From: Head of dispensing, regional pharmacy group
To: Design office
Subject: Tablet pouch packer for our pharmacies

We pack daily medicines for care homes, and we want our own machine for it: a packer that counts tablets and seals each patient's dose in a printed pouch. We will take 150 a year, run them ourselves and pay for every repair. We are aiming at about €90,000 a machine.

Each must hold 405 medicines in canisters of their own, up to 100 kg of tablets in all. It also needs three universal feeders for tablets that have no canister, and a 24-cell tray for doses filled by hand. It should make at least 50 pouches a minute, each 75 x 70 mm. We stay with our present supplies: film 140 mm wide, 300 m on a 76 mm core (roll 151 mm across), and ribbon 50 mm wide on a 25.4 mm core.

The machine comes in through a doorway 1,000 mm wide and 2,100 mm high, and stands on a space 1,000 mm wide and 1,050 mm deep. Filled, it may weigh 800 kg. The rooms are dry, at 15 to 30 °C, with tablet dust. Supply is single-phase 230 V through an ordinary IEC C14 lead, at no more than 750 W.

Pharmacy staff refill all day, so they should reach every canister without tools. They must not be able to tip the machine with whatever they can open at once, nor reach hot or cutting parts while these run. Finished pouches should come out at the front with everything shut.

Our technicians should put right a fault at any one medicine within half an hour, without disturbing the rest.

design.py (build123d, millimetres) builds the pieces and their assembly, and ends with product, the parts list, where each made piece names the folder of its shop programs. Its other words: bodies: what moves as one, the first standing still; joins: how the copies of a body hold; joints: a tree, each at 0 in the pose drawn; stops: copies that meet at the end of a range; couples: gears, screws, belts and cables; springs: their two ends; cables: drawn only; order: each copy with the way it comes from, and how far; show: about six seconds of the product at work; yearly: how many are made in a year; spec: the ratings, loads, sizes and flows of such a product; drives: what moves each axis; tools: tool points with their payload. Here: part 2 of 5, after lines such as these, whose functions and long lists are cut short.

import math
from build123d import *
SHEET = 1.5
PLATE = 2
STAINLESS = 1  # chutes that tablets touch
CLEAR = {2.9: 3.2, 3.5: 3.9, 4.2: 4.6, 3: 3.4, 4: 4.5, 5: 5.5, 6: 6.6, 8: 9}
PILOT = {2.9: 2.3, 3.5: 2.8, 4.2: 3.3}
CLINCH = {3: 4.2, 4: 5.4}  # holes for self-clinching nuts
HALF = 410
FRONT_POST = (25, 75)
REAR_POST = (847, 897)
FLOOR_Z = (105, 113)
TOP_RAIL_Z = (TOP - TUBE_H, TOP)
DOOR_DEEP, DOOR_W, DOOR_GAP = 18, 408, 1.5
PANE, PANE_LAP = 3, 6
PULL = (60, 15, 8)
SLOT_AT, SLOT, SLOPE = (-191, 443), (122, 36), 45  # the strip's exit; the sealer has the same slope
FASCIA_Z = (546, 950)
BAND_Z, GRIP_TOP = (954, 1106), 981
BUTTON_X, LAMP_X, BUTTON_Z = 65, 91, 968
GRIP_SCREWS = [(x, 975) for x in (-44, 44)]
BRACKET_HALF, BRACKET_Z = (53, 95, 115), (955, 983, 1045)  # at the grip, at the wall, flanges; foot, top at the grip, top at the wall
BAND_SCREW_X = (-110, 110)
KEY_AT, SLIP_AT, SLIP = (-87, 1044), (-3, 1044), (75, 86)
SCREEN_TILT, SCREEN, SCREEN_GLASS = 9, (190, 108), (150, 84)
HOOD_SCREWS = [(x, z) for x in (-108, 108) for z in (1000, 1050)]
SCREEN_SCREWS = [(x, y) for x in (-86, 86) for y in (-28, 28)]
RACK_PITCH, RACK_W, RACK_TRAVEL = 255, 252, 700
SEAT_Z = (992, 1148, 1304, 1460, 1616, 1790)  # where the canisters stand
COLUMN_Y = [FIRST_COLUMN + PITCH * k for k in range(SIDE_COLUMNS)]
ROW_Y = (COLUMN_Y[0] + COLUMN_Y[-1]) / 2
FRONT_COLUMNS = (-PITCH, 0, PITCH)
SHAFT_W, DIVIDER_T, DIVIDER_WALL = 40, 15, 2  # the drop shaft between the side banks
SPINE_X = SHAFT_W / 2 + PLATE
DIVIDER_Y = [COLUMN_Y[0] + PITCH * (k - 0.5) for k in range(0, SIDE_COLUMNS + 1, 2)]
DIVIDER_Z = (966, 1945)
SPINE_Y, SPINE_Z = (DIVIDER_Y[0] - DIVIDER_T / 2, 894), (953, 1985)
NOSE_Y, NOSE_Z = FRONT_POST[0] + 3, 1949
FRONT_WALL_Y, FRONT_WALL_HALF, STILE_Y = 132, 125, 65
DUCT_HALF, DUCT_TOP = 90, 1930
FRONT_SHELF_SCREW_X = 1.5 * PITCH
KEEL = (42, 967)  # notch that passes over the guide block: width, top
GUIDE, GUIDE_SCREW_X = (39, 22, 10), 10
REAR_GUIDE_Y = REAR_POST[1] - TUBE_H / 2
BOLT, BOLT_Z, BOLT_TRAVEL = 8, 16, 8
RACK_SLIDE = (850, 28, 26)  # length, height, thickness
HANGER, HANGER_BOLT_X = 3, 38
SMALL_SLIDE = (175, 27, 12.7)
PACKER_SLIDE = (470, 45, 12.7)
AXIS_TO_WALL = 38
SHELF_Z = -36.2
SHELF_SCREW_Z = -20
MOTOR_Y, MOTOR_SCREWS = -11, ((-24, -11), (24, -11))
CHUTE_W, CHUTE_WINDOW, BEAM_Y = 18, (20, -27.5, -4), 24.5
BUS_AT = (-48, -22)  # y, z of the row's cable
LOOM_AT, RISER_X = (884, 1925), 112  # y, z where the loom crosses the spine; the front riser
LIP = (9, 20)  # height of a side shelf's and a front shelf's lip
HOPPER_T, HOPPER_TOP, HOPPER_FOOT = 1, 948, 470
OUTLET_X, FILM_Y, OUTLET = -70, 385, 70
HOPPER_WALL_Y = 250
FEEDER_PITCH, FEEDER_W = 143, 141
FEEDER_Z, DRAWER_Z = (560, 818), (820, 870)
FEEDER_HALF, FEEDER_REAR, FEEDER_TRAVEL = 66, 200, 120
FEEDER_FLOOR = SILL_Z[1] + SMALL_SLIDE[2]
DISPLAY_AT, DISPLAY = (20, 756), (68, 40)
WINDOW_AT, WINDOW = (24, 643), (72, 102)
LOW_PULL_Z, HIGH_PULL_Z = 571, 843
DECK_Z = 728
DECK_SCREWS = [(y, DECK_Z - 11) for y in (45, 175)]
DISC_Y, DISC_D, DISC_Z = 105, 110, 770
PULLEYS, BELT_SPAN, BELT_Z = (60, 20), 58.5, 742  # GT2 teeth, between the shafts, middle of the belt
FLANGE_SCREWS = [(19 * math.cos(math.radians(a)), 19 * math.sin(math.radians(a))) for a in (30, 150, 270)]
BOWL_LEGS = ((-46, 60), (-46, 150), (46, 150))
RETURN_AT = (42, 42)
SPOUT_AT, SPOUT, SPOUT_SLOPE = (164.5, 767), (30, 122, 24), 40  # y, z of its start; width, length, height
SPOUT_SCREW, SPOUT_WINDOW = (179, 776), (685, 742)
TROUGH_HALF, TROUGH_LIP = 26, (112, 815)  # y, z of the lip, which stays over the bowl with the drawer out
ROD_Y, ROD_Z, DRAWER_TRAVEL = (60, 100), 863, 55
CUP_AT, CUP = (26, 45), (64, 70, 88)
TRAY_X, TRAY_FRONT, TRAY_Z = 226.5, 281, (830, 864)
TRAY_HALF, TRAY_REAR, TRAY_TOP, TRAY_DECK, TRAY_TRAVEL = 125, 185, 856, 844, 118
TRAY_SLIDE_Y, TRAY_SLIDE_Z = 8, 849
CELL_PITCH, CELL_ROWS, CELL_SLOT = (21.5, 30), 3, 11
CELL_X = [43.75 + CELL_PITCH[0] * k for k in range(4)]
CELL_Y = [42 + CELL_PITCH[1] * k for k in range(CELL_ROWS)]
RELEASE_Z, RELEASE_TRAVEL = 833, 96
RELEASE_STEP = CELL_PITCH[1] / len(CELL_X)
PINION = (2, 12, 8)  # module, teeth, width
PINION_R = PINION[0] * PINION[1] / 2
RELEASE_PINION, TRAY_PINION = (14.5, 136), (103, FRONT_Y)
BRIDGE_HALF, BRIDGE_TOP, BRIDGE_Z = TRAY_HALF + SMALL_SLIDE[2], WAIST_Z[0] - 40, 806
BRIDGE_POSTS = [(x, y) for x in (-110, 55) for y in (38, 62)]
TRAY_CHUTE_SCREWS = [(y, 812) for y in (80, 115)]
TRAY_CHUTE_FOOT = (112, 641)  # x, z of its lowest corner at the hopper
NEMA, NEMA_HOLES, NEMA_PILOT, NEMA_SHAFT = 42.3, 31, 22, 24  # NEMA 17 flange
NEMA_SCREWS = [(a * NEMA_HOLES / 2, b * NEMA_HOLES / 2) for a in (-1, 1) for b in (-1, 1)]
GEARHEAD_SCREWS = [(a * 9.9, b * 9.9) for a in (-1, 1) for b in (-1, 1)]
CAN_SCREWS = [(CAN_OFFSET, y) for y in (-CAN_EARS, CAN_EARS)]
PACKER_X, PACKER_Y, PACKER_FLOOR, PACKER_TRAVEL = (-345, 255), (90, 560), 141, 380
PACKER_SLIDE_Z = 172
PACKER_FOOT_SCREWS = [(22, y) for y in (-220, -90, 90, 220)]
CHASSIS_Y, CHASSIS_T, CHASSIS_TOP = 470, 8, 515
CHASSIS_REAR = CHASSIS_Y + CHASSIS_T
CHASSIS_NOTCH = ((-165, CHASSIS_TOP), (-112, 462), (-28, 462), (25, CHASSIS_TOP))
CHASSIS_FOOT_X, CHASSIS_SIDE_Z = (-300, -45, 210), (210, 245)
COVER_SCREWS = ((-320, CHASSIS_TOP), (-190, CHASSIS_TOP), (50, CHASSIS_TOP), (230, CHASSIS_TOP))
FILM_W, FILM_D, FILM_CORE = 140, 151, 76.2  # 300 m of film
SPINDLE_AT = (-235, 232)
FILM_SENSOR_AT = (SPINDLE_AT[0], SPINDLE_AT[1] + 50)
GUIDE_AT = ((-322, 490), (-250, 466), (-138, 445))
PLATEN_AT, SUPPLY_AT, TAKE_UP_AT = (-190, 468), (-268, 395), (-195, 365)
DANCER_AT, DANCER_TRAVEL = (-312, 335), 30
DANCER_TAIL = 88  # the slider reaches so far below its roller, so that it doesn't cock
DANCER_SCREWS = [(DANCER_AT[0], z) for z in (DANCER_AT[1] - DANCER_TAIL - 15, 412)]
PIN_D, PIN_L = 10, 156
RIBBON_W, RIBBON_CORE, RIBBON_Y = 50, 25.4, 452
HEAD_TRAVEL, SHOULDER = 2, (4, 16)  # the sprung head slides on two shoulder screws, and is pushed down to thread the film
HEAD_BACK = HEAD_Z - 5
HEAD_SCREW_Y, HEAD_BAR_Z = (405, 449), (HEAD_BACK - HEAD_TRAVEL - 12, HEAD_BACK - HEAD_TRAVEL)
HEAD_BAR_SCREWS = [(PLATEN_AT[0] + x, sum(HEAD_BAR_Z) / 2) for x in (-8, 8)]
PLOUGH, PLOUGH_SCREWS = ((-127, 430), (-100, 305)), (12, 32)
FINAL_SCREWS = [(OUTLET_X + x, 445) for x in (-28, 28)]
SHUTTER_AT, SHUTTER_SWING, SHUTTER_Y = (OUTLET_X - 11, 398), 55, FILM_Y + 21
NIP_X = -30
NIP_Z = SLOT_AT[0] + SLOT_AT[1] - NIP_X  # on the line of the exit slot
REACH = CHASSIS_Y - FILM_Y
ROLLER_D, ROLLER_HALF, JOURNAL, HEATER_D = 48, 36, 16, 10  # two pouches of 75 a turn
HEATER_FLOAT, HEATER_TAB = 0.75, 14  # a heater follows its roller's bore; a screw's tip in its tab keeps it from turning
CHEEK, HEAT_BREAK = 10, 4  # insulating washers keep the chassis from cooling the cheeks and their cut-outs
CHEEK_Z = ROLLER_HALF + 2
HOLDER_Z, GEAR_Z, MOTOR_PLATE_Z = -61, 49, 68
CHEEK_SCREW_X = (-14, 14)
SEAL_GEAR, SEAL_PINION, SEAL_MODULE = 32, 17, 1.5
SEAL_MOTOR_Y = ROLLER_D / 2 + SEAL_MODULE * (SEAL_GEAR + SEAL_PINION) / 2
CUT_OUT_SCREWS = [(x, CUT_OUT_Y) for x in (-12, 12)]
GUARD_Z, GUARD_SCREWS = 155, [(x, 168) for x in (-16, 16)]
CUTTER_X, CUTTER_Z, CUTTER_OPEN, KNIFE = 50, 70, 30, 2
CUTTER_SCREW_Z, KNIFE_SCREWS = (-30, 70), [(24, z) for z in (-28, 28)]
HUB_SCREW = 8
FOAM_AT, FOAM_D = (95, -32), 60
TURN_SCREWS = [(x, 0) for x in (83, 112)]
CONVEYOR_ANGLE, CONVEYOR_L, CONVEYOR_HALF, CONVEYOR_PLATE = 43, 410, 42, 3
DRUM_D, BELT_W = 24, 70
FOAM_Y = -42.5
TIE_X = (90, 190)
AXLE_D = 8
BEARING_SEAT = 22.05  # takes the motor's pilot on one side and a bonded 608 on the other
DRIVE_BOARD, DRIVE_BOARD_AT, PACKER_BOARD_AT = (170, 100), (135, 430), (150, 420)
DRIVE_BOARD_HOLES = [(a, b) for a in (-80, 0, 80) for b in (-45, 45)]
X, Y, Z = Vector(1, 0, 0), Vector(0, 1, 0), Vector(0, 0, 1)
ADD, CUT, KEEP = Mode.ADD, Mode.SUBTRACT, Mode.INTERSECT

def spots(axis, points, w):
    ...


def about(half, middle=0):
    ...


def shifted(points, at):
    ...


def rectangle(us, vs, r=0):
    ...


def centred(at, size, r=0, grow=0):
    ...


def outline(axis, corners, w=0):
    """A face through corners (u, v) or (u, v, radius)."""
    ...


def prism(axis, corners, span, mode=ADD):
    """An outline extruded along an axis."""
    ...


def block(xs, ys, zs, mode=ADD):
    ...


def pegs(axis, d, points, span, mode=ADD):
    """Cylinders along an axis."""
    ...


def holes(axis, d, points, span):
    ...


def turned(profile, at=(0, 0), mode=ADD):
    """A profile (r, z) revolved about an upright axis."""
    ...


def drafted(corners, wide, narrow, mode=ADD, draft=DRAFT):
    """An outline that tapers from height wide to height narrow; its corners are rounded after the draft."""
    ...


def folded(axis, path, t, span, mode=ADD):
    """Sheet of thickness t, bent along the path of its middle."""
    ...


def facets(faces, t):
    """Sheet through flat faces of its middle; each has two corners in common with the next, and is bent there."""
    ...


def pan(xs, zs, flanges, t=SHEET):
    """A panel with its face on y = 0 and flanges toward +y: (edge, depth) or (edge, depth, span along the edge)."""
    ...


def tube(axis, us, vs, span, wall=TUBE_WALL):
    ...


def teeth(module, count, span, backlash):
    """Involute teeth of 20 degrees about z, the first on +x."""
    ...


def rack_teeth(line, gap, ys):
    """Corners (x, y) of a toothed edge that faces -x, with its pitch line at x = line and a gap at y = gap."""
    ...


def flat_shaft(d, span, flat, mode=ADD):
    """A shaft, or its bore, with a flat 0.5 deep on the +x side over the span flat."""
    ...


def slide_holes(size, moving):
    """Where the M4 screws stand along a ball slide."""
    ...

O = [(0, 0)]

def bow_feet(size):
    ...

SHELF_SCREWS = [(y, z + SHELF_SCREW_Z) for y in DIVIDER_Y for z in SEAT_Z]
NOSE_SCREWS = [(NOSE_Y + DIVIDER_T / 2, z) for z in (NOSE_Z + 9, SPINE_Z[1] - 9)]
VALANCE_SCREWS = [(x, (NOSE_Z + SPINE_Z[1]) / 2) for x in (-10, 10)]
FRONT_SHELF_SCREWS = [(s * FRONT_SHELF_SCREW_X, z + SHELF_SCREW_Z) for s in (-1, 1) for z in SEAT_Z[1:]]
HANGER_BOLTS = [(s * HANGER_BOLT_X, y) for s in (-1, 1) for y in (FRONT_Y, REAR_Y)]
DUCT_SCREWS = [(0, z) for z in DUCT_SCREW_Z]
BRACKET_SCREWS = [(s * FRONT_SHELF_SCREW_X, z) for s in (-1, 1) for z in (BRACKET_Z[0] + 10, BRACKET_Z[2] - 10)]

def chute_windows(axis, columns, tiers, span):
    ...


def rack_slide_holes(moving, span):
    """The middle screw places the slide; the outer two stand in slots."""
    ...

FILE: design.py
def make_spine_wall():
    across = about(PLATE / 2)
    with BuildPart() as wall:
        prism("x", [(SPINE_Y[0], SPINE_Z[0]), (SPINE_Y[1], SPINE_Z[0]), (SPINE_Y[1], SPINE_Z[1]), (NOSE_Y, SPINE_Z[1]), (NOSE_Y, NOSE_Z), (SPINE_Y[0], NOSE_Z)], across)
        chute_windows("x", COLUMN_Y, SEAT_Z, across)
        holes("x", CLEAR[3.5], SHELF_SCREWS + NOSE_SCREWS, across)
        holes("x", 8, [LOOM_AT], across)
        prism("x", centred((REAR_GUIDE_Y, FASCIA_Z[1] + BOLT_Z), (BOLT + 3, BOLT + 4), 1), across, CUT)  # for the lock's bolt
        rack_slide_holes(True, across)
    return wall.part


def divider():
    tube("z", about(SHAFT_W / 2), about(DIVIDER_T / 2), DIVIDER_Z, DIVIDER_WALL)
    holes("x", PILOT[3.5], [(0, z + SHELF_SCREW_Z) for z in SEAT_Z], about(SHAFT_W / 2))


def make_shaft_divider():
    with BuildPart() as post:
        divider()
    return post.part


def make_front_divider():
    with BuildPart() as post:
        divider()
        holes("y", PILOT[3.5], DUCT_SCREWS, (-DIVIDER_T / 2, 0))
    return post.part


def make_nose_spacer():
    with BuildPart() as spacer:
        tube("z", about(SHAFT_W / 2), (NOSE_Y, NOSE_Y + DIVIDER_T), (NOSE_Z, SPINE_Z[1]), DIVIDER_WALL)
        holes("x", PILOT[3.5], NOSE_SCREWS, about(SHAFT_W / 2))
        holes("y", PILOT[3.5], VALANCE_SCREWS, (NOSE_Y, NOSE_Y + 5))
    return spacer.part


def make_valance():
    with BuildPart() as valance:
        prism("y", rectangle(about(RACK_W / 2), (NOSE_Z, SPINE_Z[1] + 2), 2), (NOSE_Y - SHEET, NOSE_Y))
        holes("y", CLEAR[3.5], VALANCE_SCREWS, (NOSE_Y - SHEET, NOSE_Y))
    return valance.part


def keel_notch():
    block(about(KEEL[0] / 2), (FRONT_WALL_Y - 1, SPINE_Y[0]), (SPINE_Z[0], KEEL[1]), CUT)


def make_front_duct():
    lip, web = FRONT_WALL_Y + PLATE + SHEET / 2, SPINE_Y[0] - SHEET / 2
    half = [(DUCT_HALF, web), (DUCT_HALF, lip), (FRONT_SHELF_SCREW_X + 10, lip)]
    with BuildPart() as duct:
        folded("z", [(-x, y) for x, y in half[::-1]] + half, SHEET, (SPINE_Z[0], DUCT_TOP))
        keel_notch()
        holes("y", CLEAR[3.5], DUCT_SCREWS, about(2, web))
        holes("y", PILOT[3.5], FRONT_SHELF_SCREWS + BRACKET_SCREWS, about(2, lip))
    return duct.part


def make_front_wall():
    x, y = FRONT_WALL_HALF - PLATE / 2, FRONT_WALL_Y + PLATE / 2
    with BuildPart() as wall:
        folded("z", [(-x, STILE_Y), (-x, y), (x, y), (x, STILE_Y)], PLATE, (SPINE_Z[0], NOSE_Z - 2))
        keel_notch()
        chute_windows("y", FRONT_COLUMNS, SEAT_Z[1:], about(2, y))
        holes("y", CLEAR[3.5], FRONT_SHELF_SCREWS + BRACKET_SCREWS, about(2, y))
    return wall.part


def shelf(half, columns, screws, lip, risers=()):
    """A row's shelf and bottom cover, in the frame of the canister at its middle."""
    floor, rear, front = SHELF_Z - SHEET / 2, AXIS_TO_WALL - SHEET / 2, -64.3 - SHEET / 2
    with BuildPart() as cover:
        folded("x", [(front, SHELF_Z - SHEET + lip), (front, floor), (rear, floor), (rear, SHELF_SCREW_Z + 7)], SHEET, about(half))
        add([Solid.extrude(outline("y", rectangle(about(CHUTE_WINDOW[0] / 2 + 1, x), (CHUTE_WINDOW[1] - 0.5, 0)), rear - 1), Y * 2) for x in columns], mode=CUT)
        holes("y", CLEAR[3.5], [(x, SHELF_SCREW_Z) for x in screws], about(1, rear))
        holes("z", CLEAR[2.9], [p for x in columns for p in shifted(MOTOR_SCREWS, (x, 0))], about(1, floor))
        for x in risers:
            holes("z", 8, [(x, BUS_AT[0])], about(1, floor))
    return cover.part


def make_side_shelf():
    return shelf(ROW_Y - SPINE_Y[0], [y - ROW_Y for y in COLUMN_Y], [y - ROW_Y for y in DIVIDER_Y], LIP[0])


def make_front_shelf():
    return shelf(FRONT_WALL_HALF - 2 * PLATE - 0.5, FRONT_COLUMNS, about(FRONT_SHELF_SCREW_X), LIP[1], [RISER_X])


def make_light_bar():
    with BuildPart() as bar:
        prism("y", rectangle(about(FRONT_WALL_HALF), about(13, SHELF_Z - SHEET + 13), 1), (-64.3 - SHEET - PANE, -64.3 - SHEET))
    return bar.part


def make_hanger():
    x, z = SPINE_X + RACK_SLIDE[2] + HANGER / 2, TOP_RAIL_Z[0] - HANGER / 2
    with BuildPart() as hanger:
        folded("y", [(-x, NOSE_Z + 1), (-x, z), (x, z), (x, NOSE_Z + 1)], HANGER, (NOSE_Y + 1, REAR_POST[1] - 2))
        holes("z", CLEAR[6], HANGER_BOLTS, about(2, z))
        rack_slide_holes(False, about(x + 2))
    return hanger.part


def make_guide_block():
    w, l, h = GUIDE
    with BuildPart() as guide:
        prism("z", centred((0, 0), (w, l), 6), (0, h))
        holes("z", CLEAR[4], [(-GUIDE_SCREW_X, 0), (GUIDE_SCREW_X, 0)], (0, h))
    return guide.part


# Control band

def make_grip_bracket():
    """Two splayed gussets carry the band."""
    (nose, root, flange), (foot, low, high) = BRACKET_HALF, BRACKET_Z
    half = [(flange, FRONT_WALL_Y - SHEET / 2, high), (root, FRONT_WALL_Y - SHEET / 2, high), (nose, DOOR_DEEP + SHEET / 2, low)]
    edges = [[(x, y, foot), (x, y, top)] for x, y, top in half + [(-x, y, top) for x, y, top in half[::-1]]]
    with BuildPart() as bracket:
        facets([a + b[::-1] for a, b in zip(edges, edges[1:])], SHEET)
        holes("y", CLEAR[4], GRIP_SCREWS, about(2, DOOR_DEEP))
        holes("y", CLEAR[3.5], BRACKET_SCREWS, about(2, FRONT_WALL_Y))
    return bracket.part


FINGER_POCKET, FINGER_DEEP = rectangle(about(38), (BAND_Z[0] + 3, BAND_Z[0] + 19), 4), 14


def make_grip_rail():
    with BuildPart() as rail:
        block(about(RACK_W / 2), (0, DOOR_DEEP), (BAND_Z[0], GRIP_TOP))
        prism("y", FINGER_POCKET, (0, FINGER_DEEP), CUT)
        holes("y", 12, [(s * BUTTON_X, BUTTON_Z) for s in (-1, 1)], (0, DOOR_DEEP))
        holes("y", 5, [(s * LAMP_X, BUTTON_Z) for s in (-1, 1)], (0, DOOR_DEEP))
        holes("y", 4, GRIP_SCREWS, (DOOR_DEEP - 10, DOOR_DEEP))
        holes("z", 4, [(x, 11) for x in BAND_SCREW_X], (GRIP_TOP - 10, GRIP_TOP))
    return rail.part


def band_front():
    pan(about(RACK_W / 2), (GRIP_TOP, BAND_Z[1]), [(edge, DOOR_DEEP) for edge in ("left", "right", "top", "bottom")])
    holes("z", CLEAR[4], [(x, 11) for x in BAND_SCREW_X], about(2, GRIP_TOP))


def make_plain_front():
    with BuildPart() as front:
        band_front()
    return front.part


def make_printer_front():
    with BuildPart() as front:
        band_front()
        holes("y", 22.3, [KEY_AT], (0, SHEET))
        prism("y", centred(SLIP_AT, SLIP, 0, -2.8), (0, SHEET), CUT)
    return front.part


def make_screen_front():
    with BuildPart() as front:
        band_front()
        prism("y", rectangle(about(92), (GRIP_TOP + 14, BAND_Z[1] - 14), 4), (0, SHEET), CUT)
        holes("y", CLEAR[3.5], HOOD_SCREWS, (0, SHEET))
    return front.part


HOOD_Z = (GRIP_TOP + 2, BAND_Z[1] - 1)
HOOD_RISE, HOOD_WALL = 4, 2.5
SCREEN_PLACE = Location((0, -HOOD_RISE - 58 * math.tan(math.radians(SCREEN_TILT)), HOOD_Z[1] - 58), (90 - SCREEN_TILT, 0, 0))


def make_screen_hood():
    foot = HOOD_RISE + (HOOD_Z[1] - HOOD_Z[0]) * math.tan(math.radians(SCREEN_TILT))
    with BuildPart() as hood:
        prism("x", [(0, HOOD_Z[0]), (-foot, HOOD_Z[0], 2), (-HOOD_RISE, HOOD_Z[1]), (0, HOOD_Z[1])], about(RACK_W / 2 - 3))
        with Locations(SCREEN_PLACE):
            block(about(100), (-58, 54), (-30, -HOOD_WALL), CUT)
            prism("z", centred((0, 0), (160.6, 80.6)), (-5, 1), CUT)
            holes("z", CLEAR[3], SCREEN_SCREWS, (-5, 1))
        holes("y", PILOT[3.5], HOOD_SCREWS, (-9.5, 0))
    return hood.part


# Universal feeder

FEEDER_INSIDE = FEEDER_HALF - SHEET
DECK_TOP = DECK_Z + PLATE
FEEDER_MOTOR_AT = (0, DISC_Y + BELT_SPAN)
BOWL_TOP = 813
SHAFT_FLAT = (3.5, (3, 13))  # for the pulley's set screw: from the axis, along it
SPOUT_PLACE = Location((0, *SPOUT_AT), (-SPOUT_SLOPE, 0, 0))
COUNTER_AT, COUNTER_SCREW = (58, 10), 22  # the sensor on the spout's wall; the screws stand to either side
LENS_DROP, BEAM_HOLE = 7, 2.5  # its lens lies below the screws, so that the beam skims the floor
COUNTER_SCREWS = [(y, COUNTER_AT[1]) for y in about(COUNTER_SCREW, COUNTER_AT[0])]


def make_feeder_front():
    with BuildPart() as front:
        prism("y", rectangle(about(FEEDER_W / 2), FEEDER_Z, 1.5), (0, PLATE))
        prism("y", centred(DISPLAY_AT, DISPLAY, 0, -2.8), (0, PLATE), CUT)
        prism("y", centred(WINDOW_AT, WINDOW, 2), (0, PLATE), CUT)
        holes("y", CLEAR[3], [(x, LOW_PULL_Z) for x in bow_feet(PULL)], (0, PLATE))
    return front.part


def make_feeder_window():
    with BuildPart() as glazing:
        prism("y", centred(WINDOW_AT, (WINDOW[0] + 6, WINDOW[1] + 6), 2), (PLATE, PLATE + PANE))
    return glazing.part


def make_feeder_side():
    across = about(SHEET / 2)
    with BuildPart() as side:
        prism("x", rectangle((PLATE, FEEDER_REAR), (FEEDER_FLOOR, DRAWER_Z[1]), 1), across)
        holes("x", CLEAR[3.5], DECK_SCREWS, across)
        holes("x", 4, [(y, ROD_Z) for y in ROD_Y], across)
        prism("x", rectangle(about(CUP[1] / 2 + 2, CUP_AT[1]), (FEEDER_FLOOR + 19, DECK_Z - 28), 3), across, CUT)  # the cup comes out here
    return side.part


def make_feeder_floor():
    x, z = FEEDER_INSIDE - SHEET / 2, FEEDER_FLOOR + SHEET / 2
    with BuildPart() as floor:
        folded("y", [(-x, z + 17), (-x, z), (x, z), (x, z + 17)], SHEET, (PLATE + PANE + 1, FEEDER_REAR))
        holes("z", CLEAR[4], [(0, FRONT_POST[0] + y) for y in slide_holes(SMALL_SLIDE, True)], about(1, z))
    return floor.part


def make_feeder_deck():
    x, z = FEEDER_INSIDE - PLATE / 2, DECK_Z + PLATE / 2
    with BuildPart() as deck:
        folded("y", [(-x, DECK_Z - 19), (-x, z), (x, z), (x, DECK_Z - 19)], PLATE, (26, 190))
        holes("x", PILOT[3.5], DECK_SCREWS, about(FEEDER_HALF))
        holes("z", 20, [(0, DISC_Y)], about(2, z))
        for d, points in ((NEMA_PILOT + 0.3, O), (CLEAR[3], NEMA_SCREWS)):  # slots, to tighten the belt
            for at in shifted(points, FEEDER_MOTOR_AT):
                prism("z", centred(at, (d, d + 3), d / 2), about(2, z), CUT)
        holes("z", CLEAR[3], shifted(FLANGE_SCREWS, (0, DISC_Y)), about(2, z))
        holes("z", CLINCH[4], BOWL_LEGS, about(2, z))
        holes("z", 24, [RETURN_AT], about(2, z))
    return deck.part


def make_bearing_housing():
    with BuildPart() as housing:
        turned([(9, -30), (11, -30), (11, -0.4), (11.4, 0), (24, 0), (24, -6), (15, -6), (15, -32.5), (14.5, -33), (9, -33)])
        holes("z", 3, FLANGE_SCREWS, (-6, 0))
    return housing.part


def make_disc_shaft():
    with BuildPart() as shaft:
        top = DISC_Z - DECK_Z
        turned([(0, -29.8), (3.5, -29.8), (4, -29.3), (4, top - 8), (12, top - 8), (12, top), (0, top)])
        block((SHAFT_FLAT[0], 5), about(4), SHAFT_FLAT[1], CUT)
        holes("z", 4, O, (-30, -20))
        holes("z", 3, [(-8, 0), (8, 0)], (top - 8, top))
    return shaft.part


def make_feeder_disc():
    with BuildPart() as disc:
        turned([(0, 0), (DISC_D / 2, 0), (DISC_D / 2, 5), (14, 8), (0, 8)])  # the cone sends tablets to the rim
        holes("z", CLEAR[3], [(-8, 0), (8, 0)], (0, 8))
    return disc.part


FEEDER_BOWL = Pos(0, DISC_Y, DISC_Z)
FEEDER_R, FEEDER_WALL, GATE_Z, OUTLET_H = DISC_D / 2 + 0.5, 2.5, 17, 26
RETURN_R, RETURN_ANGLE = math.dist(RETURN_AT, (0, DISC_Y)), math.degrees(math.atan2(RETURN_AT[1] - DISC_Y, RETURN_AT[0]))


def below_gate():
    turned([(0, 0), (FEEDER_R + 0.3, 0), (FEEDER_R, GATE_Z), (0, GATE_Z)])


def moulded_bowl():
    """Turned one way, the disc carries tablets in single file past the gate to the spout; turned back, it sweeps the rest into the cup."""
    r, wall, top, half = FEEDER_R, FEEDER_WALL, BOWL_TOP - DISC_Z, SPOUT[0] / 2
    legs, end = shifted(BOWL_LEGS, (0, -DISC_Y)), SPOUT_SCREW[0] - DISC_Y + 5
    with BuildPart() as room:
        below_gate()
        turned([(0, GATE_Z), (r, GATE_Z), (r + 0.4, top), (0, top)])
    with BuildPart() as bowl_:
        turned([(0, 0), (r + wall + 0.5, 0), (r + wall - 0.1, top), (0, top)])
        for x, y in legs:
            with Locations(Rot(0, 0, math.degrees(math.atan2(y, x)))):
                drafted(rectangle((r - 8, math.hypot(x, y) + 6), about(6), 5), 0, wall)
        drafted(rectangle(about(half), (r - 8, end)), 0, OUTLET_H)
        with Locations(Rot(0, 0, RETURN_ANGLE)):
            drafted(rectangle((r - 20, RETURN_R + 14), about(14), 13), 0, OUTLET_H)
            turned([(0, 0), (13.4, 0), (13, DECK_TOP + 1 - DISC_Z), (0, DECK_TOP + 1 - DISC_Z)], (RETURN_R, 0))
            drafted(rectangle((r - 20, RETURN_R + 11.6), about(11.6), 10.6), top, wall, CUT)
            turned([(0, wall), (10.5, wall), (11, DECK_TOP - DISC_Z), (0, DECK_TOP - DISC_Z)], (RETURN_R, 0), CUT)
        drafted(rectangle(about(half - 3), (r - 12, end + 3)), top, wall, CUT)
        drafted(rectangle(about(half - 3.6), (r + 6, end + 3)), wall, -1, CUT)
        for s in (-1, 1):  # bosses for the spout's screws
            drafted([(s * (half - 1), end - 15), (s * (half - 6), end - 8), (s * (half - 6), end - 1.5), (s * (half - 1), end - 1.5)], 0, SPOUT_SCREW[1] - DISC_Z + 3.5)
        add(room.part, mode=CUT)
        drafted([(-r - 1, -3), (-30, 28), (-12, 40), (-13, 42), (-31.5, 29.8), (-r - 1, 0.5)], GATE_Z, GATE_Z + 19)  # gate: one layer passes
        for angle, s in ((90, -1), (RETURN_ANGLE, 1)):  # a wiper behind each outlet
            with Locations(Rot(0, 0, angle)):
                drafted([(r - 0.6, s * 12.6), (r - 1.3, s * 14.8), (29, -s * 5.4), (30.4, -s * 7)], GATE_Z, 7.6)
        holes("z", CLEAR[4], legs, (0, wall))
    return bowl_.part


def make_feeder_bowl():
    moulding = moulded_bowl()
    with BuildPart() as bowl_:
        add(moulding)
        holes("x", PILOT[2.9], shifted([SPOUT_SCREW], (-DISC_Y, -DISC_Z)), about(SPOUT[0] / 2))
    return bowl_.part


def make_feeder_spout():
    x, length, height = SPOUT[0] / 2 + STAINLESS / 2, *SPOUT[1:]
    with BuildPart() as spout:
        folded("y", [(-x, height), (-x, 0), (x, 0), (x, height)], STAINLESS, (0, length))
        holes("x", CLEAR[2.9], [tuple((SPOUT_PLACE.inverse() * Pos(0, *SPOUT_SCREW)).position)[1:]], about(x + 1))
        holes("x", BEAM_HOLE, shifted([COUNTER_AT], (0, -LENS_DROP)), (0, x + 1))
        holes("x", PILOT[2.9], COUNTER_SCREWS, (0, x + 1))
    return spout.part


def make_drawer_trough():
    x, top = TROUGH_HALF - STAINLESS / 2, DRAWER_Z[1]
    slope = [(PLATE + 0.2, DRAWER_Z[0] + 43), TROUGH_LIP]
    wall = [*slope, (TROUGH_LIP[0], ROD_Z - 7), (ROD_Y[1] + DRAWER_TRAVEL + 7, ROD_Z - 7), (ROD_Y[1] + DRAWER_TRAVEL + 7, top), (PLATE, top), (PLATE, slope[0][1] + 5)]
    with BuildPart() as trough:
        facets([spots("x", wall, -x), spots("x", slope, -x) + spots("x", slope[::-1], x), spots("x", wall, x)], STAINLESS)
        prism("x", rectangle((ROD_Y[0] - 2, ROD_Y[1] + DRAWER_TRAVEL + 2), about(2.15, ROD_Z), 2), about(FEEDER_HALF), CUT)
    return trough.part


def make_drawer_front():
    with BuildPart() as front:
        prism("y", rectangle(about(FEEDER_W / 2), DRAWER_Z, 1.5), (0, PLATE))
        holes("y", CLEAR[3], [(x, HIGH_PULL_Z) for x in bow_feet(PULL)], (0, PLATE))
    return front.part


def make_return_cup():
    with BuildPart() as cup:
        drafted(centred((0, 0), CUP[:2], 8), CUP[2], 0, draft=2)
        drafted(centred((0, 0), CUP[:2], 6, -2), CUP[2], 2, CUT, 2)
    return cup.part


# Manual tray: two sheets draw back under the cells, and their stepped edges open one cell a step

RELEASE_EDGE = CELL_Y[0] - CELL_SLOT / 2 - 1
RELEASE_LINE = RELEASE_PINION[0] + PINION_R
RELEASE_SIDE = CELL_X[-1] + CELL_PITCH[0] / 2 + 2.5
RELEASE_MOTORS = [Location((RELEASE_PINION[0], RELEASE_PINION[1], TRAY_DECK), (180, 0, 0)), Location((-RELEASE_PINION[0], RELEASE_PINION[1], TRAY_DECK), (0, 180, 0))]
TRAY_FOOT = TRAY_Z[0] + 0.5


def make_tray():
    w, l = CELL_PITCH[0] - 2, CELL_PITCH[1] - 2
    cells_end, tips = CELL_Y[-1] + CELL_PITCH[1] / 2 + 1, RELEASE_LINE - 0.7 * PINION[0]
    with BuildPart() as tray:
        block(about(TRAY_HALF), (3, TRAY_REAR), (TRAY_FOOT, TRAY_TOP))
        prism("y", rectangle(about(TRAY_FRONT / 2), TRAY_Z, 1), (0, 5))
        block(about(TRAY_FRONT / 2 - 45), (0, 2.5), (TRAY_Z[0] + 4, TRAY_Z[0] + 15), CUT)  # finger groove
        block(about(TRAY_HALF - 4), (cells_end, TRAY_REAR), (TRAY_DECK, TRAY_TOP), CUT)
        block(about(CELL_X[0] - w / 2 - 3), (8, cells_end), (TRAY_DECK, TRAY_TOP), CUT)
        block(about(TRAY_HALF - 4), (8, CELL_Y[0] - l / 2 - 3), (RELEASE_Z + 4, TRAY_TOP), CUT)
        for s in (-1, 1):
            for x in CELL_X:
                for y in CELL_Y:
                    low, knee = RELEASE_Z, RELEASE_Z + 11
                    prism("x", [(y - l / 2, TRAY_TOP), (y - l / 2, knee), (y - CELL_SLOT / 2, low + 2.5), (y - CELL_SLOT / 2, low), (y + CELL_SLOT / 2, low), (y + CELL_SLOT / 2, low + 2.5), (y + l / 2, knee), (y + l / 2, TRAY_TOP)], about(w / 2, s * x), CUT)
            block(sorted((s * (tips - 0.3), s * (RELEASE_SIDE + 0.3))), (RELEASE_EDGE - 3 * RELEASE_STEP - 1, TRAY_REAR), (RELEASE_Z - 0.05, RELEASE_Z + SHEET + 0.3), CUT)
            block(sorted((s * (CELL_X[0] - w / 2), s * (CELL_X[-1] + w / 2))), (RELEASE_EDGE - 2, cells_end - 6), (TRAY_FOOT, RELEASE_Z), CUT)
        holes("z", 2 * PINION_R + 2 * PINION[0] + 1.5, [(s * RELEASE_PINION[0], RELEASE_PINION[1]) for s in (-1, 1)], (TRAY_FOOT, RELEASE_Z + 6.5))
        for motor in RELEASE_MOTORS:
            with Locations(motor):
                holes("z", 9.6, O, (0, 6))
                holes("z", PILOT[2.9], CAN_SCREWS, (0, 9))
        prism("z", [*rack_teeth(TRAY_PINION[0] + PINION_R, TRAY_PINION[1], (38, TRAY_REAR)), (TRAY_HALF, TRAY_REAR), (TRAY_HALF, 38)], (TRAY_TOP, TRAY_Z[1] - 0.5))
        holes("x", CLEAR[4], [(TRAY_SLIDE_Y + y, TRAY_SLIDE_Z) for y in slide_holes(SMALL_SLIDE, True)], about(TRAY_HALF))
    return tray.part


def make_release_sheet():
    steps = [(x, RELEASE_EDGE - RELEASE_STEP * k) for k, c in enumerate(CELL_X) for x in about(CELL_PITCH[0] / 2, c)]
    tail, end = RELEASE_PINION[1] + 9.5, CELL_Y[-1] + CELL_SLOT / 2 + 16
    with BuildPart() as sheet:
        prism("z", [*rack_teeth(RELEASE_LINE, RELEASE_PINION[1], (RELEASE_EDGE - 5, tail))[::-1], (steps[0][0], RELEASE_EDGE - 5), *steps[:-1], (RELEASE_SIDE, steps[-1][1]), (RELEASE_SIDE, end), (48, end), (48, tail)], about(SHEET / 2))
    return sheet.part


def make_rack_pinion():
    with BuildPart() as pinion:
        teeth(PINION[0], PINION[1], (0, PINION[2]), 0.2)
        flat_shaft(5.1, (0, PINION[2]), (0, PINION[2]), CUT)
    return pinion.part


def make_tray_bridge():
    x, z = BRIDGE_HALF + PLATE / 2, BRIDGE_TOP - PLATE / 2
    with BuildPart() as bridge:
        folded("y", [(-x, BRIDGE_Z), (-x, z), (x, z), (x, BRIDGE_Z)], PLATE, (FRONT_POST[0] - 5, 172))
        holes("z", CLINCH[4], BRIDGE_POSTS, about(2, z))
        holes("z", NEMA_PILOT + 0.3, [TRAY_PINION], about(2, z))
        holes("z", CLEAR[3], shifted(NEMA_SCREWS, TRAY_PINION), about(2, z))
        holes("x", CLEAR[4], [(TRAY_SLIDE_Y + y, TRAY_SLIDE_Z) for y in slide_holes(SMALL_SLIDE, False)], about(x + 2))
        holes("x", CLEAR[3.5], TRAY_CHUTE_SCREWS, about(x + 2))
        prism("z", rectangle((-70, 70), (85, 155), 8), about(2, z), CUT)  # for the release motors' cables
    return bridge.part


def make_tray_chute():
    """Two slopes meet in a valley that leads to the hopper; a wall on either side is screwed to the bridge."""
    side, top, front, rear = BRIDGE_HALF - STAINLESS / 2, TRAY_Z[0] - 3, CELL_Y[0] - 14, CELL_Y[-1] + 28
    x, z, end = TRAY_CHUTE_FOOT[0] - TRAY_X, TRAY_CHUTE_FOOT[1], HOPPER_WALL_Y - 1.5
    start, foot, knee = [(s * side, front, top) for s in (-1, 1)], [(-side, end, z), (x, end, z)], [(side, y, top) for y in (front + 35, rear)]
    with BuildPart() as chute_:
        facets([[start[0], foot[0], (-side, end, z + 48), (-side, rear, top)],
                [*start, *foot[::-1]],
                [start[1], *knee, (x + (side - x) * 48 / (top - z), end, z + 48), foot[1]],
                [*knee, *((side, y, BRIDGE_Z) for _, y, _ in knee[::-1])]], STAINLESS)
        for s in (-1, 1):
            holes("x", PILOT[3.5], TRAY_CHUTE_SCREWS, about(1, s * side))
    return chute_.part


# Packer

SEALER = Location((NIP_X, FILM_Y, NIP_Z), (0, SLOPE, 0))
CONVEYOR = SEALER * Location((*FOAM_AT, 0), (0, 0, 180 + CONVEYOR_ANGLE)) * Pos(0, -FOAM_Y, 0)
PLOUGH_ANGLE = math.degrees(math.atan2(PLOUGH[1][0] - PLOUGH[0][0], PLOUGH[0][1] - PLOUGH[1][1]))
PLOUGH_PLACE = Location((PLOUGH[0][0], FILM_Y, PLOUGH[0][1]), (0, -PLOUGH_ANGLE, 0))
PLOUGH_HOLES = [(-12, -z) for z in PLOUGH_SCREWS]
CHASSIS_X = (PACKER_X[0] + PLATE, PACKER_X[1] - PLATE)
CHASSIS_FOOT = PACKER_FLOOR + PLATE
CHASSIS_MID = CHASSIS_Y + CHASSIS_T / 2
CHEEK_SCREWS = [(x, z) for x in CHEEK_SCREW_X for z in about(CHEEK_Z + CHEEK / 2)]
SEALER_SCREWS = [(x, z + CHEEK / 2) for x in CHEEK_SCREW_X for z in (HOLDER_Z, MOTOR_PLATE_Z)] + [(CUTTER_X + CHEEK / 2, z) for z in CUTTER_SCREW_Z]
FILM_SENSOR_SCREWS = [(x, FILM_SENSOR_AT[1] + LENS_DROP) for x in about(COUNTER_SCREW, FILM_SENSOR_AT[0])]
STAND_FOOT_SCREWS = [(70, y) for y in (190, 262)]
LOOM_HOLE = (200, 250)  # where the loom arrives behind the chassis
LOOM_END = (LOOM_HOLE[0], 515, PACKER_BOARD_AT[1] - 25)  # where it fans out over the board
PACKER_EARTH = (LOOM_HOLE[0], 530, CHASSIS_FOOT)
CABLE_HOLES = ((-22, 400), (-160, 452), (130, 335), (-95, 217))  # shutter, head, motors, heaters


def on_chassis(frame, points):
    """Points (x, z) of a tilted frame as (x, z) on the chassis."""
    return [((p := (frame * Pos(x, 0, z)).position).X, p.Z) for x, z in points]


def make_packer_rail():
    with BuildPart() as rail:
        folded("y", [(-HANGER / 2, PACKER_SLIDE_Z + 25), (-HANGER / 2, FLOOR_Z[1] + HANGER / 2), (34, FLOOR_Z[1] + HANGER / 2)], HANGER, about(PACKER_SLIDE[0] / 2))
        holes("z", CLEAR[5], PACKER_FOOT_SCREWS, about(5, FLOOR_Z[1]))
        holes("x", CLEAR[4], [(y - PACKER_SLIDE[0] / 2, PACKER_SLIDE_Z) for y in slide_holes(PACKER_SLIDE, False)], about(5))
    return rail.part


def make_packer_pan():
    left, right, z = PACKER_X[0] + PLATE / 2, PACKER_X[1] - PLATE / 2, PACKER_FLOOR + PLATE / 2
    top, low = CHASSIS_SIDE_Z[1] + 12, PACKER_SLIDE_Z + 25
    with BuildPart() as tray:
        folded("y", [(left, top), (left, z), (right, z), (right, top)], PLATE, PACKER_Y)
        prism("x", [(PACKER_Y[0], low), (CHASSIS_Y - 110, low), (CHASSIS_Y - 30, top), (PACKER_Y[0], top)], about(HALF), CUT)
        holes("x", CLEAR[4], [(CHASSIS_MID, z) for z in CHASSIS_SIDE_Z] + [(PACKER_Y[0] + y, PACKER_SLIDE_Z) for y in slide_holes(PACKER_SLIDE, True)], about(HALF))
        holes("z", CLEAR[4], [(x, CHASSIS_MID) for x in CHASSIS_FOOT_X], about(2, z))
        holes("z", CLINCH[4], STAND_FOOT_SCREWS, about(2, z))
        prism("z", centred((sum(PACKER_X) / 2, PACKER_Y[0] + 25), (110, 26), 13), about(2, z), CUT)  # hand hold
    return tray.part


def make_chassis():
    through = (CHASSIS_Y, CHASSIS_REAR)
    (left, right), foot = CHASSIS_X, CHASSIS_FOOT
    with BuildPart() as plate:
        prism("y", [(left, foot, 4), (right, foot, 4), (right, CHASSIS_TOP, 2), *((*p, 2) for p in CHASSIS_NOTCH[::-1]), (left, CHASSIS_TOP, 2)], through)
        holes("y", CLEAR[5], [*GUIDE_AT, PLATEN_AT, SUPPLY_AT, *HEAD_BAR_SCREWS, *on_chassis(SEALER, CHEEK_SCREWS + SEALER_SCREWS)], through)
        holes("y", CLEAR[6], [SPINDLE_AT], through)
        holes("y", NEMA_PILOT + 0.3, [TAKE_UP_AT], through)
        holes("y", 16, CABLE_HOLES, through)
        holes("y", CLEAR[3], shifted(NEMA_SCREWS, TAKE_UP_AT), through)
        holes("y", 4, [*DANCER_SCREWS, *FINAL_SCREWS, *on_chassis(SEALER, GUARD_SCREWS + TURN_SCREWS), *on_chassis(PLOUGH_PLACE, PLOUGH_HOLES)], through)
        holes("y", 8, [FILM_SENSOR_AT], through)
        holes("y", 3, shifted(DRIVE_BOARD_HOLES, PACKER_BOARD_AT) + FILM_SENSOR_SCREWS, through)
        prism("y", rectangle(about(6.2, DANCER_AT[0]), (DANCER_AT[1] - 12, DANCER_AT[1] + DANCER_TRAVEL + 12), 2), through, CUT)
        holes("z", 4, [(x, CHASSIS_MID) for x in CHASSIS_FOOT_X], (foot, foot + 11))
        for x, way in ((left, 1), (right, -1)):
            holes("x", 4, [(CHASSIS_MID, z) for z in CHASSIS_SIDE_Z], (x, x + way * 11))
        holes("z", 3, [(x, CHASSIS_MID) for x, _ in COVER_SCREWS], (CHASSIS_TOP - 9, CHASSIS_TOP))
    return plate.part


def make_packer_cover():
    lift = SHEET / 2
    path = [(CHASSIS_X[0], CHASSIS_TOP + lift), *((x + lift * (0.6 if x < OUTLET_X else -0.6), z + lift + 0.2 * (z < CHASSIS_TOP)) for x, z in CHASSIS_NOTCH), (CHASSIS_X[1], CHASSIS_TOP + lift)]
    with BuildPart() as cover:
        folded("y", path, SHEET, (CHASSIS_Y - 2, PACKER_Y[1] - 10))
        holes("z", CLEAR[3], [(x, CHASSIS_MID) for x, _ in COVER_SCREWS], about(3, CHASSIS_TOP))
    return cover.part


# Pins, rollers and spools stand on the chassis: z = 0 on its face, z toward the front

HUB_Z, FILM_FLANGE = (9, 158), 90


def make_spindle():
    with BuildPart() as spindle:
        turned([(0, 0), (6, 0), (6, HUB_Z[1] + 13.5), (5.5, HUB_Z[1] + 14), (4, HUB_Z[1] + 14), (4, HUB_Z[1] + 27.2), (3.2, HUB_Z[1] + 28), (0, HUB_Z[1] + 28)])
        holes("z", 6, O, (0, 16))
    return spindle.part

def make_film_hub():
    with BuildPart() as hub:
        r = FILM_CORE / 2
        turned([(6.1, HUB_Z[0]), (FILM_FLANGE / 2, HUB_Z[0]), (FILM_FLANGE / 2, REACH - FILM_W / 2), (r, REACH - FILM_W / 2), (r, HUB_Z[1] - 2), (r - 2, HUB_Z[1]), (6.1, HUB_Z[1])])
    return hub.part


def make_brake_washer():
    with BuildPart() as washer:
        turned(rectangle((6.2, 15), (0, HUB_Z[0])))
    return washer.part


def coil(outer, wire, length):
    with BuildPart() as spring:
        turned(rectangle((outer / 2 - wire, outer / 2), (0, length)))
    return spring.part


BRAKE_SPRING, DANCER_SPRING, HEAD_SPRING = (17, 1.6, 11.5), (10, 0.6, 47), (10, 1, 9.5)  # outside, wire, fitted length


def make_brake_spring():
    return coil(*BRAKE_SPRING)


def make_dancer_spring():
    return coil(*DANCER_SPRING)


def make_head_spring():
    return coil(*HEAD_SPRING)


def make_spindle_knob():
    with BuildPart() as knob:
        turned([(0, 0), (27, 0), (28, 1), (28, 19), (25, 22), (0, 22)])
        holes("z", 8, O, (0, 17.5))
    return knob.part


def make_roller_pin():
    with BuildPart() as pin:
        pegs("z", PIN_D, O, (0, PIN_L))
        holes("z", 5, O, (0, 19))
        holes("z", 5, O, (PIN_L - 19, PIN_L))
    return pin.part


def sleeve(d, bore, span):
    with BuildPart() as roller:
        turned([(bore / 2, span[0]), (d / 2 - 0.5, span[0]), (d / 2, span[0] + 0.5), (d / 2, span[1] - 0.5), (d / 2 - 0.5, span[1]), (bore / 2, span[1])])
    return roller.part


def make_guide_roller():
    return sleeve(16, PIN_D + 0.2, (0.2, PIN_L - 0.2))


def make_supply_spool():
    return sleeve(RIBBON_CORE, PIN_D + 0.2, (0.2, PIN_L - 0.2))


def make_take_up_spool():
    with BuildPart() as spool:
        turned([(0, 3), (RIBBON_CORE / 2, 3), (RIBBON_CORE / 2, 73), (RIBBON_CORE / 2 - 2, 75), (0, 75)])
        holes("z", 5, O, (3, 18))
        holes("x", 3, [(0, 10)], (0, RIBBON_CORE))
    return spool.part


def make_dancer_slider():
    with BuildPart() as slider:
        prism("z", centred((0, 0), (12, 24), 2), (-CHASSIS_T - 0.2, 0))
        prism("z", rectangle(about(10), (-DANCER_TAIL, 12), 2), (-CHASSIS_T - 12, -CHASSIS_T - 0.2))
        holes("z", CLEAR[5], O, (-CHASSIS_T - 12, 0))
    return slider.part


def make_dancer_guide():
    """Behind the chassis, about the dancer's lower stop."""
    back, ends = -CHASSIS_T - 12.2, [z - DANCER_AT[1] for _, z in DANCER_SCREWS]
    with BuildPart() as guide:
        prism("z", rectangle(about(14), (ends[0] - 7, ends[1] + 7), 4), (back - 3, -CHASSIS_T))
        block(about(10.2), (-DANCER_TAIL, DANCER_TRAVEL + 12), (back, -CHASSIS_T), CUT)
        block(about(5.4), (0, 12 + DANCER_SPRING[2]), (back + 0.8, -CHASSIS_T), CUT)
        prism("z", rectangle(about(5.5), (-6, DANCER_TRAVEL + 6), 5), (back - 3, back), CUT)
        holes("z", CLEAR[4], [(0, y) for y in ends], (back - 3, 0))
    return guide.part


HEAD_POCKET, HEAD_SEAT = HEAD_SPRING[0] + 0.5, (PLATEN_AT[0], sum(HEAD_SCREW_Y) / 2, HEAD_BACK - HEAD_SPRING[2])


def make_head_bar():
    with BuildPart() as bar:
        block(about(15, PLATEN_AT[0]), (HEAD_SCREW_Y[0] - 10, CHASSIS_Y), HEAD_BAR_Z)
        holes("y", 5, HEAD_BAR_SCREWS, (CHASSIS_Y - 12, CHASSIS_Y))
        holes("z", SHOULDER[0] + 0.2, [(PLATEN_AT[0], y) for y in HEAD_SCREW_Y], HEAD_BAR_Z)
        r, seat, top = HEAD_POCKET / 2, HEAD_SEAT[2], HEAD_BAR_Z[1]
        turned([(0, top), (r, top), (r, seat + 0.15), (0, seat - 3)], HEAD_SEAT[:2], CUT)  # the spring's pocket
    return bar.part


def make_plough():
    """The triangle over which the film folds in two."""
    length, arm = math.dist(*PLOUGH), PLOUGH_SCREWS[1] + 10
    with BuildPart() as plough:
        folded("z", [(0, FILM_W / 2), (0, REACH - SHEET / 2), (-20, REACH - SHEET / 2)], SHEET, (-arm, 0))
        prism("x", [(-FILM_W / 2, 0, 3), (FILM_W / 2, 0), (FILM_W / 2, -arm), (FILM_W / 2 * (1 - arm / length), -arm), (0, -length, 2)], about(SHEET / 2))
        holes("y", CLEAR[4], PLOUGH_HOLES, about(2, REACH))
    return plough.part


SHUTTER_MOTOR = Location((SHUTTER_AT[0], SHUTTER_Y, SHUTTER_AT[1]), (90, 0, 0))


def make_final_hopper():
    top, neck, throat, nose = HOPPER_FOOT - 6, 412, 360, 326
    across = lambda w: [(OUTLET_X - 40 - w, top), (OUTLET_X + 40 + w, top), (OUTLET_X + 16 + w, neck), (OUTLET_X + 16 + w, throat), (OUTLET_X + 21 + w, nose), (OUTLET_X - 5 - w, nose), (OUTLET_X - 16 - w, throat), (OUTLET_X - 16 - w, neck)]
    along = lambda w: [(FILM_Y - 40 - w, top), (FILM_Y + 40 + w, top), (FILM_Y + 15 + w, neck + 16), (FILM_Y + 15 + w, throat), (FILM_Y + 8 + w, nose), (FILM_Y - 8 - w, nose), (FILM_Y - 15 - w, throat), (FILM_Y - 15 - w, neck + 16)]
    with BuildPart() as room:
        prism("y", across(0), about(50, FILM_Y))
        prism("x", along(0), about(50, OUTLET_X), KEEP)
    with BuildPart() as hopper:
        prism("y", across(2), about(50, FILM_Y))
        prism("x", along(2), about(50, OUTLET_X), KEEP)
        block(about(19, OUTLET_X), (FILM_Y, CHASSIS_Y), about(6, FINAL_SCREWS[0][1]))
        prism("y", rectangle(about(36, OUTLET_X), about(8, FINAL_SCREWS[0][1]), 4), (CHASSIS_Y - 4, CHASSIS_Y))
        with Locations(SHUTTER_MOTOR):
            pegs("z", 7, CAN_SCREWS, (0, 6))
        add(room.part, mode=CUT)
        holes("y", CLEAR[4], FINAL_SCREWS, (CHASSIS_Y - 4, CHASSIS_Y))
        with Locations(SHUTTER_MOTOR):
            holes("z", 9.6, O, (0, 6))
            holes("z", PILOT[2.9], CAN_SCREWS, (0, 6))
    return hopper.part


def make_shutter():
    """In the frame of its motor, shut."""
    with BuildPart() as flap:
        width = (6.4, 35.6)
        pegs("z", 8.4, O, width)
        prism("z", [(0, 1), (0, -1), (26.4, -10), (26.4, -8)], width)
        flat_shaft(5.1, (width[0], 13.5), (width[0], 13.5), CUT)
    return flap.part


# Sealer

ROLLER_Y = about(ROLLER_D / 2)
ROLLER_BAR, ROLLER_RIM, HEATER_BORE = 8, 7, 88  # half the width of a cross seal, width of an edge seal
GROOVE, BLADE_SCREWS = 7, [(ROLLER_D / 2 - 4.5, z) for z in about(18)]
TAB_SCREWS = [(0, y) for y in about(ROLLER_D / 2 - HEATER_TAB)]
GEAR_FACE, SEAL_BACKLASH = (6, 15), 0.08


def make_seal_roller():
    r, j = ROLLER_D / 2, JOURNAL / 2 - 0.02
    low, high = -CHEEK_Z - CHEEK - 1, GEAR_Z + 15
    with BuildPart() as roller:
        turned([(0, high), (j - 0.5, high), (j, high - 0.5), (j, ROLLER_HALF), (r, ROLLER_HALF), (r, -ROLLER_HALF), (j, -ROLLER_HALF), (j, low + 0.5), (j - 0.5, low), (0, low)])
        for s in (-1, 1):  # room for the tablets, between two rim bands and two bars
            block(sorted((s * ROLLER_BAR, s * r)), about(r), about(ROLLER_HALF - ROLLER_RIM), CUT)
            prism("y", centred((0, 0), (2, 2 * ROLLER_HALF - 8), 1), sorted((s * (r - GROOVE), s * r)), CUT)  # the blade's groove
            holes("x", 3, [(s * y, z) for y, z in BLADE_SCREWS], about(ROLLER_BAR))
        block((j - 0.5, r), about(j), (GEAR_Z, GEAR_Z + 6), CUT)  # for the gear's set screw
        holes("z", HEATER_D + 0.3, O, (low, low + HEATER_BORE))
    return roller.part


def end_holes(points, end=REACH):
    holes("y", 5, [(x, CHEEK / 2) for x in points], (end - 12, end))


def make_sealer_cheek():
    end = REACH - HEAT_BREAK
    with BuildPart() as cheek:
        prism("z", [(-26, -52, 8), (26, -52, 8), (26, end), (-26, end)], (0, CHEEK))
        holes("z", JOURNAL + 4, [(0, ROLLER_Y[1])], (0, CHEEK))
        prism("z", centred((0, ROLLER_Y[0]), (JOURNAL + 4.1, JOURNAL + 5.1), JOURNAL / 2 + 2.05), (0, CHEEK), CUT)  # the sprung roller's bush floats here
        holes("y", 6, [(0, CHEEK / 2)], (-52, ROLLER_Y[0]))
        holes("z", 3, CUT_OUT_SCREWS, (0, CHEEK))
        end_holes(CHEEK_SCREW_X, end)
    return cheek.part


def make_heater_holder():
    with BuildPart() as holder:
        prism("z", [(-10, -36, 5), (10, -36, 5), (10, 45, 5), (21, 60, 5), (21, REACH), (-21, REACH), (-21, 60, 5), (-10, 45, 5)], (0, CHEEK))
        holes("z", HEATER_D + 2 * HEATER_FLOAT, [(0, y) for y in ROLLER_Y], (0, CHEEK))
        holes("z", 3, TAB_SCREWS, (0, CHEEK))
        end_holes(CHEEK_SCREW_X)
    return holder.part


def make_motor_plate():
    with BuildPart() as plate:
        prism("z", [(-22, SEAL_MOTOR_Y - 22, 6), (22, SEAL_MOTOR_Y - 22, 6), (22, REACH), (-22, REACH)], (0, CHEEK))
        holes("z", NEMA_PILOT + 0.1, [(0, SEAL_MOTOR_Y)], (0, CHEEK))
        holes("z", CLEAR[3], shifted(GEARHEAD_SCREWS, (0, SEAL_MOTOR_Y)), (0, CHEEK))
        end_holes(CHEEK_SCREW_X)
    return plate.part


def gear(count, hub, bore, turn=0):
    with BuildPart() as wheel:
        teeth(SEAL_MODULE, count, GEAR_FACE, SEAL_BACKLASH)
        pegs("z", hub, O, (0, GEAR_FACE[0]))
        holes("z", bore, O, (0, GEAR_FACE[1]))
        with Locations(Rot(0, 0, -turn)):
            holes("x", 3, [(0, 3)], (0, hub))
    return wheel.part


SEAL_GEAR_HUB, SEAL_PINION_HUB = 26, 18
GEAR_TURN = 90 / SEAL_GEAR  # a quarter pitch from the set screw, so that two alike mesh


def make_seal_gear():
    return gear(SEAL_GEAR, SEAL_GEAR_HUB, JOURNAL, GEAR_TURN)


def make_seal_pinion():
    return gear(SEAL_PINION, SEAL_PINION_HUB, 8)


def make_sealer_guard():
    with BuildPart() as guard:
        folded("x", [(-56, 30), (-56, GUARD_Z), (REACH - SHEET / 2, GUARD_Z), (REACH - SHEET / 2, GUARD_SCREWS[0][1] + 8)], SHEET, about(28))
        for k in range(7):
            prism("z", centred((0, -35 + 14 * k), (36, 5), 2.5), about(1, GUARD_Z), CUT)
        holes("y", CLEAR[4], GUARD_SCREWS, about(2, REACH))
    return guard.part


def make_cutter_plate():
    across = (CUTTER_X, CUTTER_X + CHEEK)
    with BuildPart() as plate:
        prism("x", [(12, -42, 4), (REACH, -42), (REACH, CUTTER_Z + 22), (-22, CUTTER_Z + 22, 6), (-22, CUTTER_Z - 22, 6), (12, CUTTER_Z - 22, 6)], across)
        holes("x", NEMA_PILOT + 0.1, [(0, CUTTER_Z)], across)
        holes("x", CLEAR[3], shifted(GEARHEAD_SCREWS, (0, CUTTER_Z)), across)
        holes("x", 3, KNIFE_SCREWS, across)
        holes("y", 5, [(CUTTER_X + CHEEK / 2, z) for z in CUTTER_SCREW_Z], (REACH - 12, REACH))
    return plate.part


KNIFE_EDGE, KNIFE_BEVEL = 8, 45
FIXED_KNIFE = (-42, 44)
MOVING_KNIFE = (-112, -16)


def make_fixed_knife():
    """Flat: x along its edge, which lies at y = KNIFE_EDGE on the face z = 0."""
    with BuildPart() as knife:
        block(FIXED_KNIFE, (KNIFE_EDGE, 32), (0, KNIFE))
        prism("x", [(KNIFE_EDGE, 0), (KNIFE_EDGE + KNIFE / math.tan(math.radians(KNIFE_BEVEL)), KNIFE), (KNIFE_EDGE, KNIFE)], FIXED_KNIFE, CUT)
        holes("z", CLEAR[3], [(z, y) for y, z in KNIFE_SCREWS], (0, KNIFE))
    return knife.part


def make_moving_knife():
    """Flat, about its pivot: shut, its edge on the face z = 0 has passed the fixed one by 1."""
    edge = KNIFE_EDGE + 1
    with BuildPart() as knife:
        prism("z", [(MOVING_KNIFE[0], edge), (MOVING_KNIFE[1], edge), (MOVING_KNIFE[1], 5), (-12, 5), (-9, 12, 3), (13, 12, 8), (13, -12, 8), (-20, -12), (MOVING_KNIFE[0], -2, 3)], (0, KNIFE))
        prism("x", [(edge, 0), (edge - KNIFE / math.tan(math.radians(KNIFE_BEVEL)), KNIFE), (edge, KNIFE)], MOVING_KNIFE, CUT)
        holes("z", 8.4, O, (0, KNIFE))
        holes("z", 3, [(-HUB_SCREW, 0), (HUB_SCREW, 0)], (0, KNIFE))
    return knife.part


def make_knife_hub():
    with BuildPart() as hub:
        turned([(4, 0), (12, 0), (12, 9.5), (11.5, 10), (4, 10)])
        holes("z", CLEAR[3], [(0, -HUB_SCREW), (0, HUB_SCREW)], (0, 10))
        holes("x", 3, [(0, 5)], (0, 12))
    return hub.part


def make_turn_guide():
    """Leads the strip round the foam roller onto the conveyor."""
    (x, y), r = FOAM_AT, FOAM_D / 2 + 4
    with BuildPart() as guide:
        pegs("z", 2 * r + 4, [FOAM_AT], about(38))
        holes("z", 2 * r, [FOAM_AT], about(38))
        block((x, x + r + 2), (y - 2, y + r + 2), about(38), KEEP)
        prism("z", [(x, y + r), (x, y + r + 2), (x - 32, y + r + 10), (x - 32, y + r + 8)], about(38))
        block((x, x + 4), (y + r + 1, REACH), about(18))
        prism("y", rectangle((TURN_SCREWS[0][0] - 7, TURN_SCREWS[1][0] + 7), about(18), 4), (REACH - 4, REACH))
        holes("y", CLEAR[4], TURN_SCREWS, (REACH - 4, REACH))
    return guide.part


# Conveyor

AXLES = [(0, FOAM_Y), *((x, 0) for x in TIE_X), (CONVEYOR_L, 0)]


def make_conveyor_side():
    across = (0, CONVEYOR_PLATE)
    with BuildPart() as side:
        prism("z", [(-21, 21, 7), (30, 21, 7), (40, 14, 7), (CONVEYOR_L + 14, 14, 10), (CONVEYOR_L + 14, -24, 10), (40, -24, 10), (12, FOAM_Y - 10, 10), (-12, FOAM_Y - 10, 10), (-21, -24, 10)], across)
        holes("z", BEARING_SEAT, O, across)
        holes("z", CLEAR[3], NEMA_SCREWS, across)
        holes("z", CLEAR[4], AXLES, across)
    return side.part


def make_conveyor_axle():
    with BuildPart() as axle:
        pegs("z", AXLE_D, O, about(CONVEYOR_HALF))
        holes("z", 4, O, (-CONVEYOR_HALF, 13 - CONVEYOR_HALF))
        holes("z", 4, O, (CONVEYOR_HALF - 13, CONVEYOR_HALF))
    return axle.part


def make_idler_drum():
    return sleeve(DRUM_D, AXLE_D + 0.2, about(CONVEYOR_HALF - 0.3))


def make_drive_drum():
    r, end = DRUM_D / 2, CONVEYOR_HALF - 1
    with BuildPart() as drum:
        turned([(0, -end - 7), (3.5, -end - 7), (4, -end - 6.5), (4, -end), (6, -end), (6, 1 - end), (r, 1 - end), (r, end - 0.5), (r - 0.5, end), (0, end)])
        holes("z", 5, O, (end - 22, end))
        holes("x", 3, [(0, end - 3.2)], (0, r))
    return drum.part


def make_conveyor_stand():
    leg = NIP_X + NIP_Z - (CONVEYOR_HALF + CONVEYOR_PLATE + PLATE / 2) / math.cos(math.radians(SLOPE))  # x + z along its middle
    foot, top = CHASSIS_FOOT + PLATE / 2, 270
    with BuildPart() as stand:
        folded("y", [(leg - top, top), (leg - foot, foot), (STAND_FOOT_SCREWS[0][0] + 14, foot)], PLATE, (176, 276))
        holes("z", CLEAR[4], STAND_FOOT_SCREWS, about(2, foot))
        with Locations(CONVEYOR):
            holes("z", CLEAR[4], [(x, 0) for x in TIE_X], (-CONVEYOR_HALF - 8, -CONVEYOR_HALF))
    return stand.part


# Bought parts

HEADS = {"TAPPING": (1.9, 0.83), "ISO7380": (1.9, 0.55)}  # head across and high, in diameters
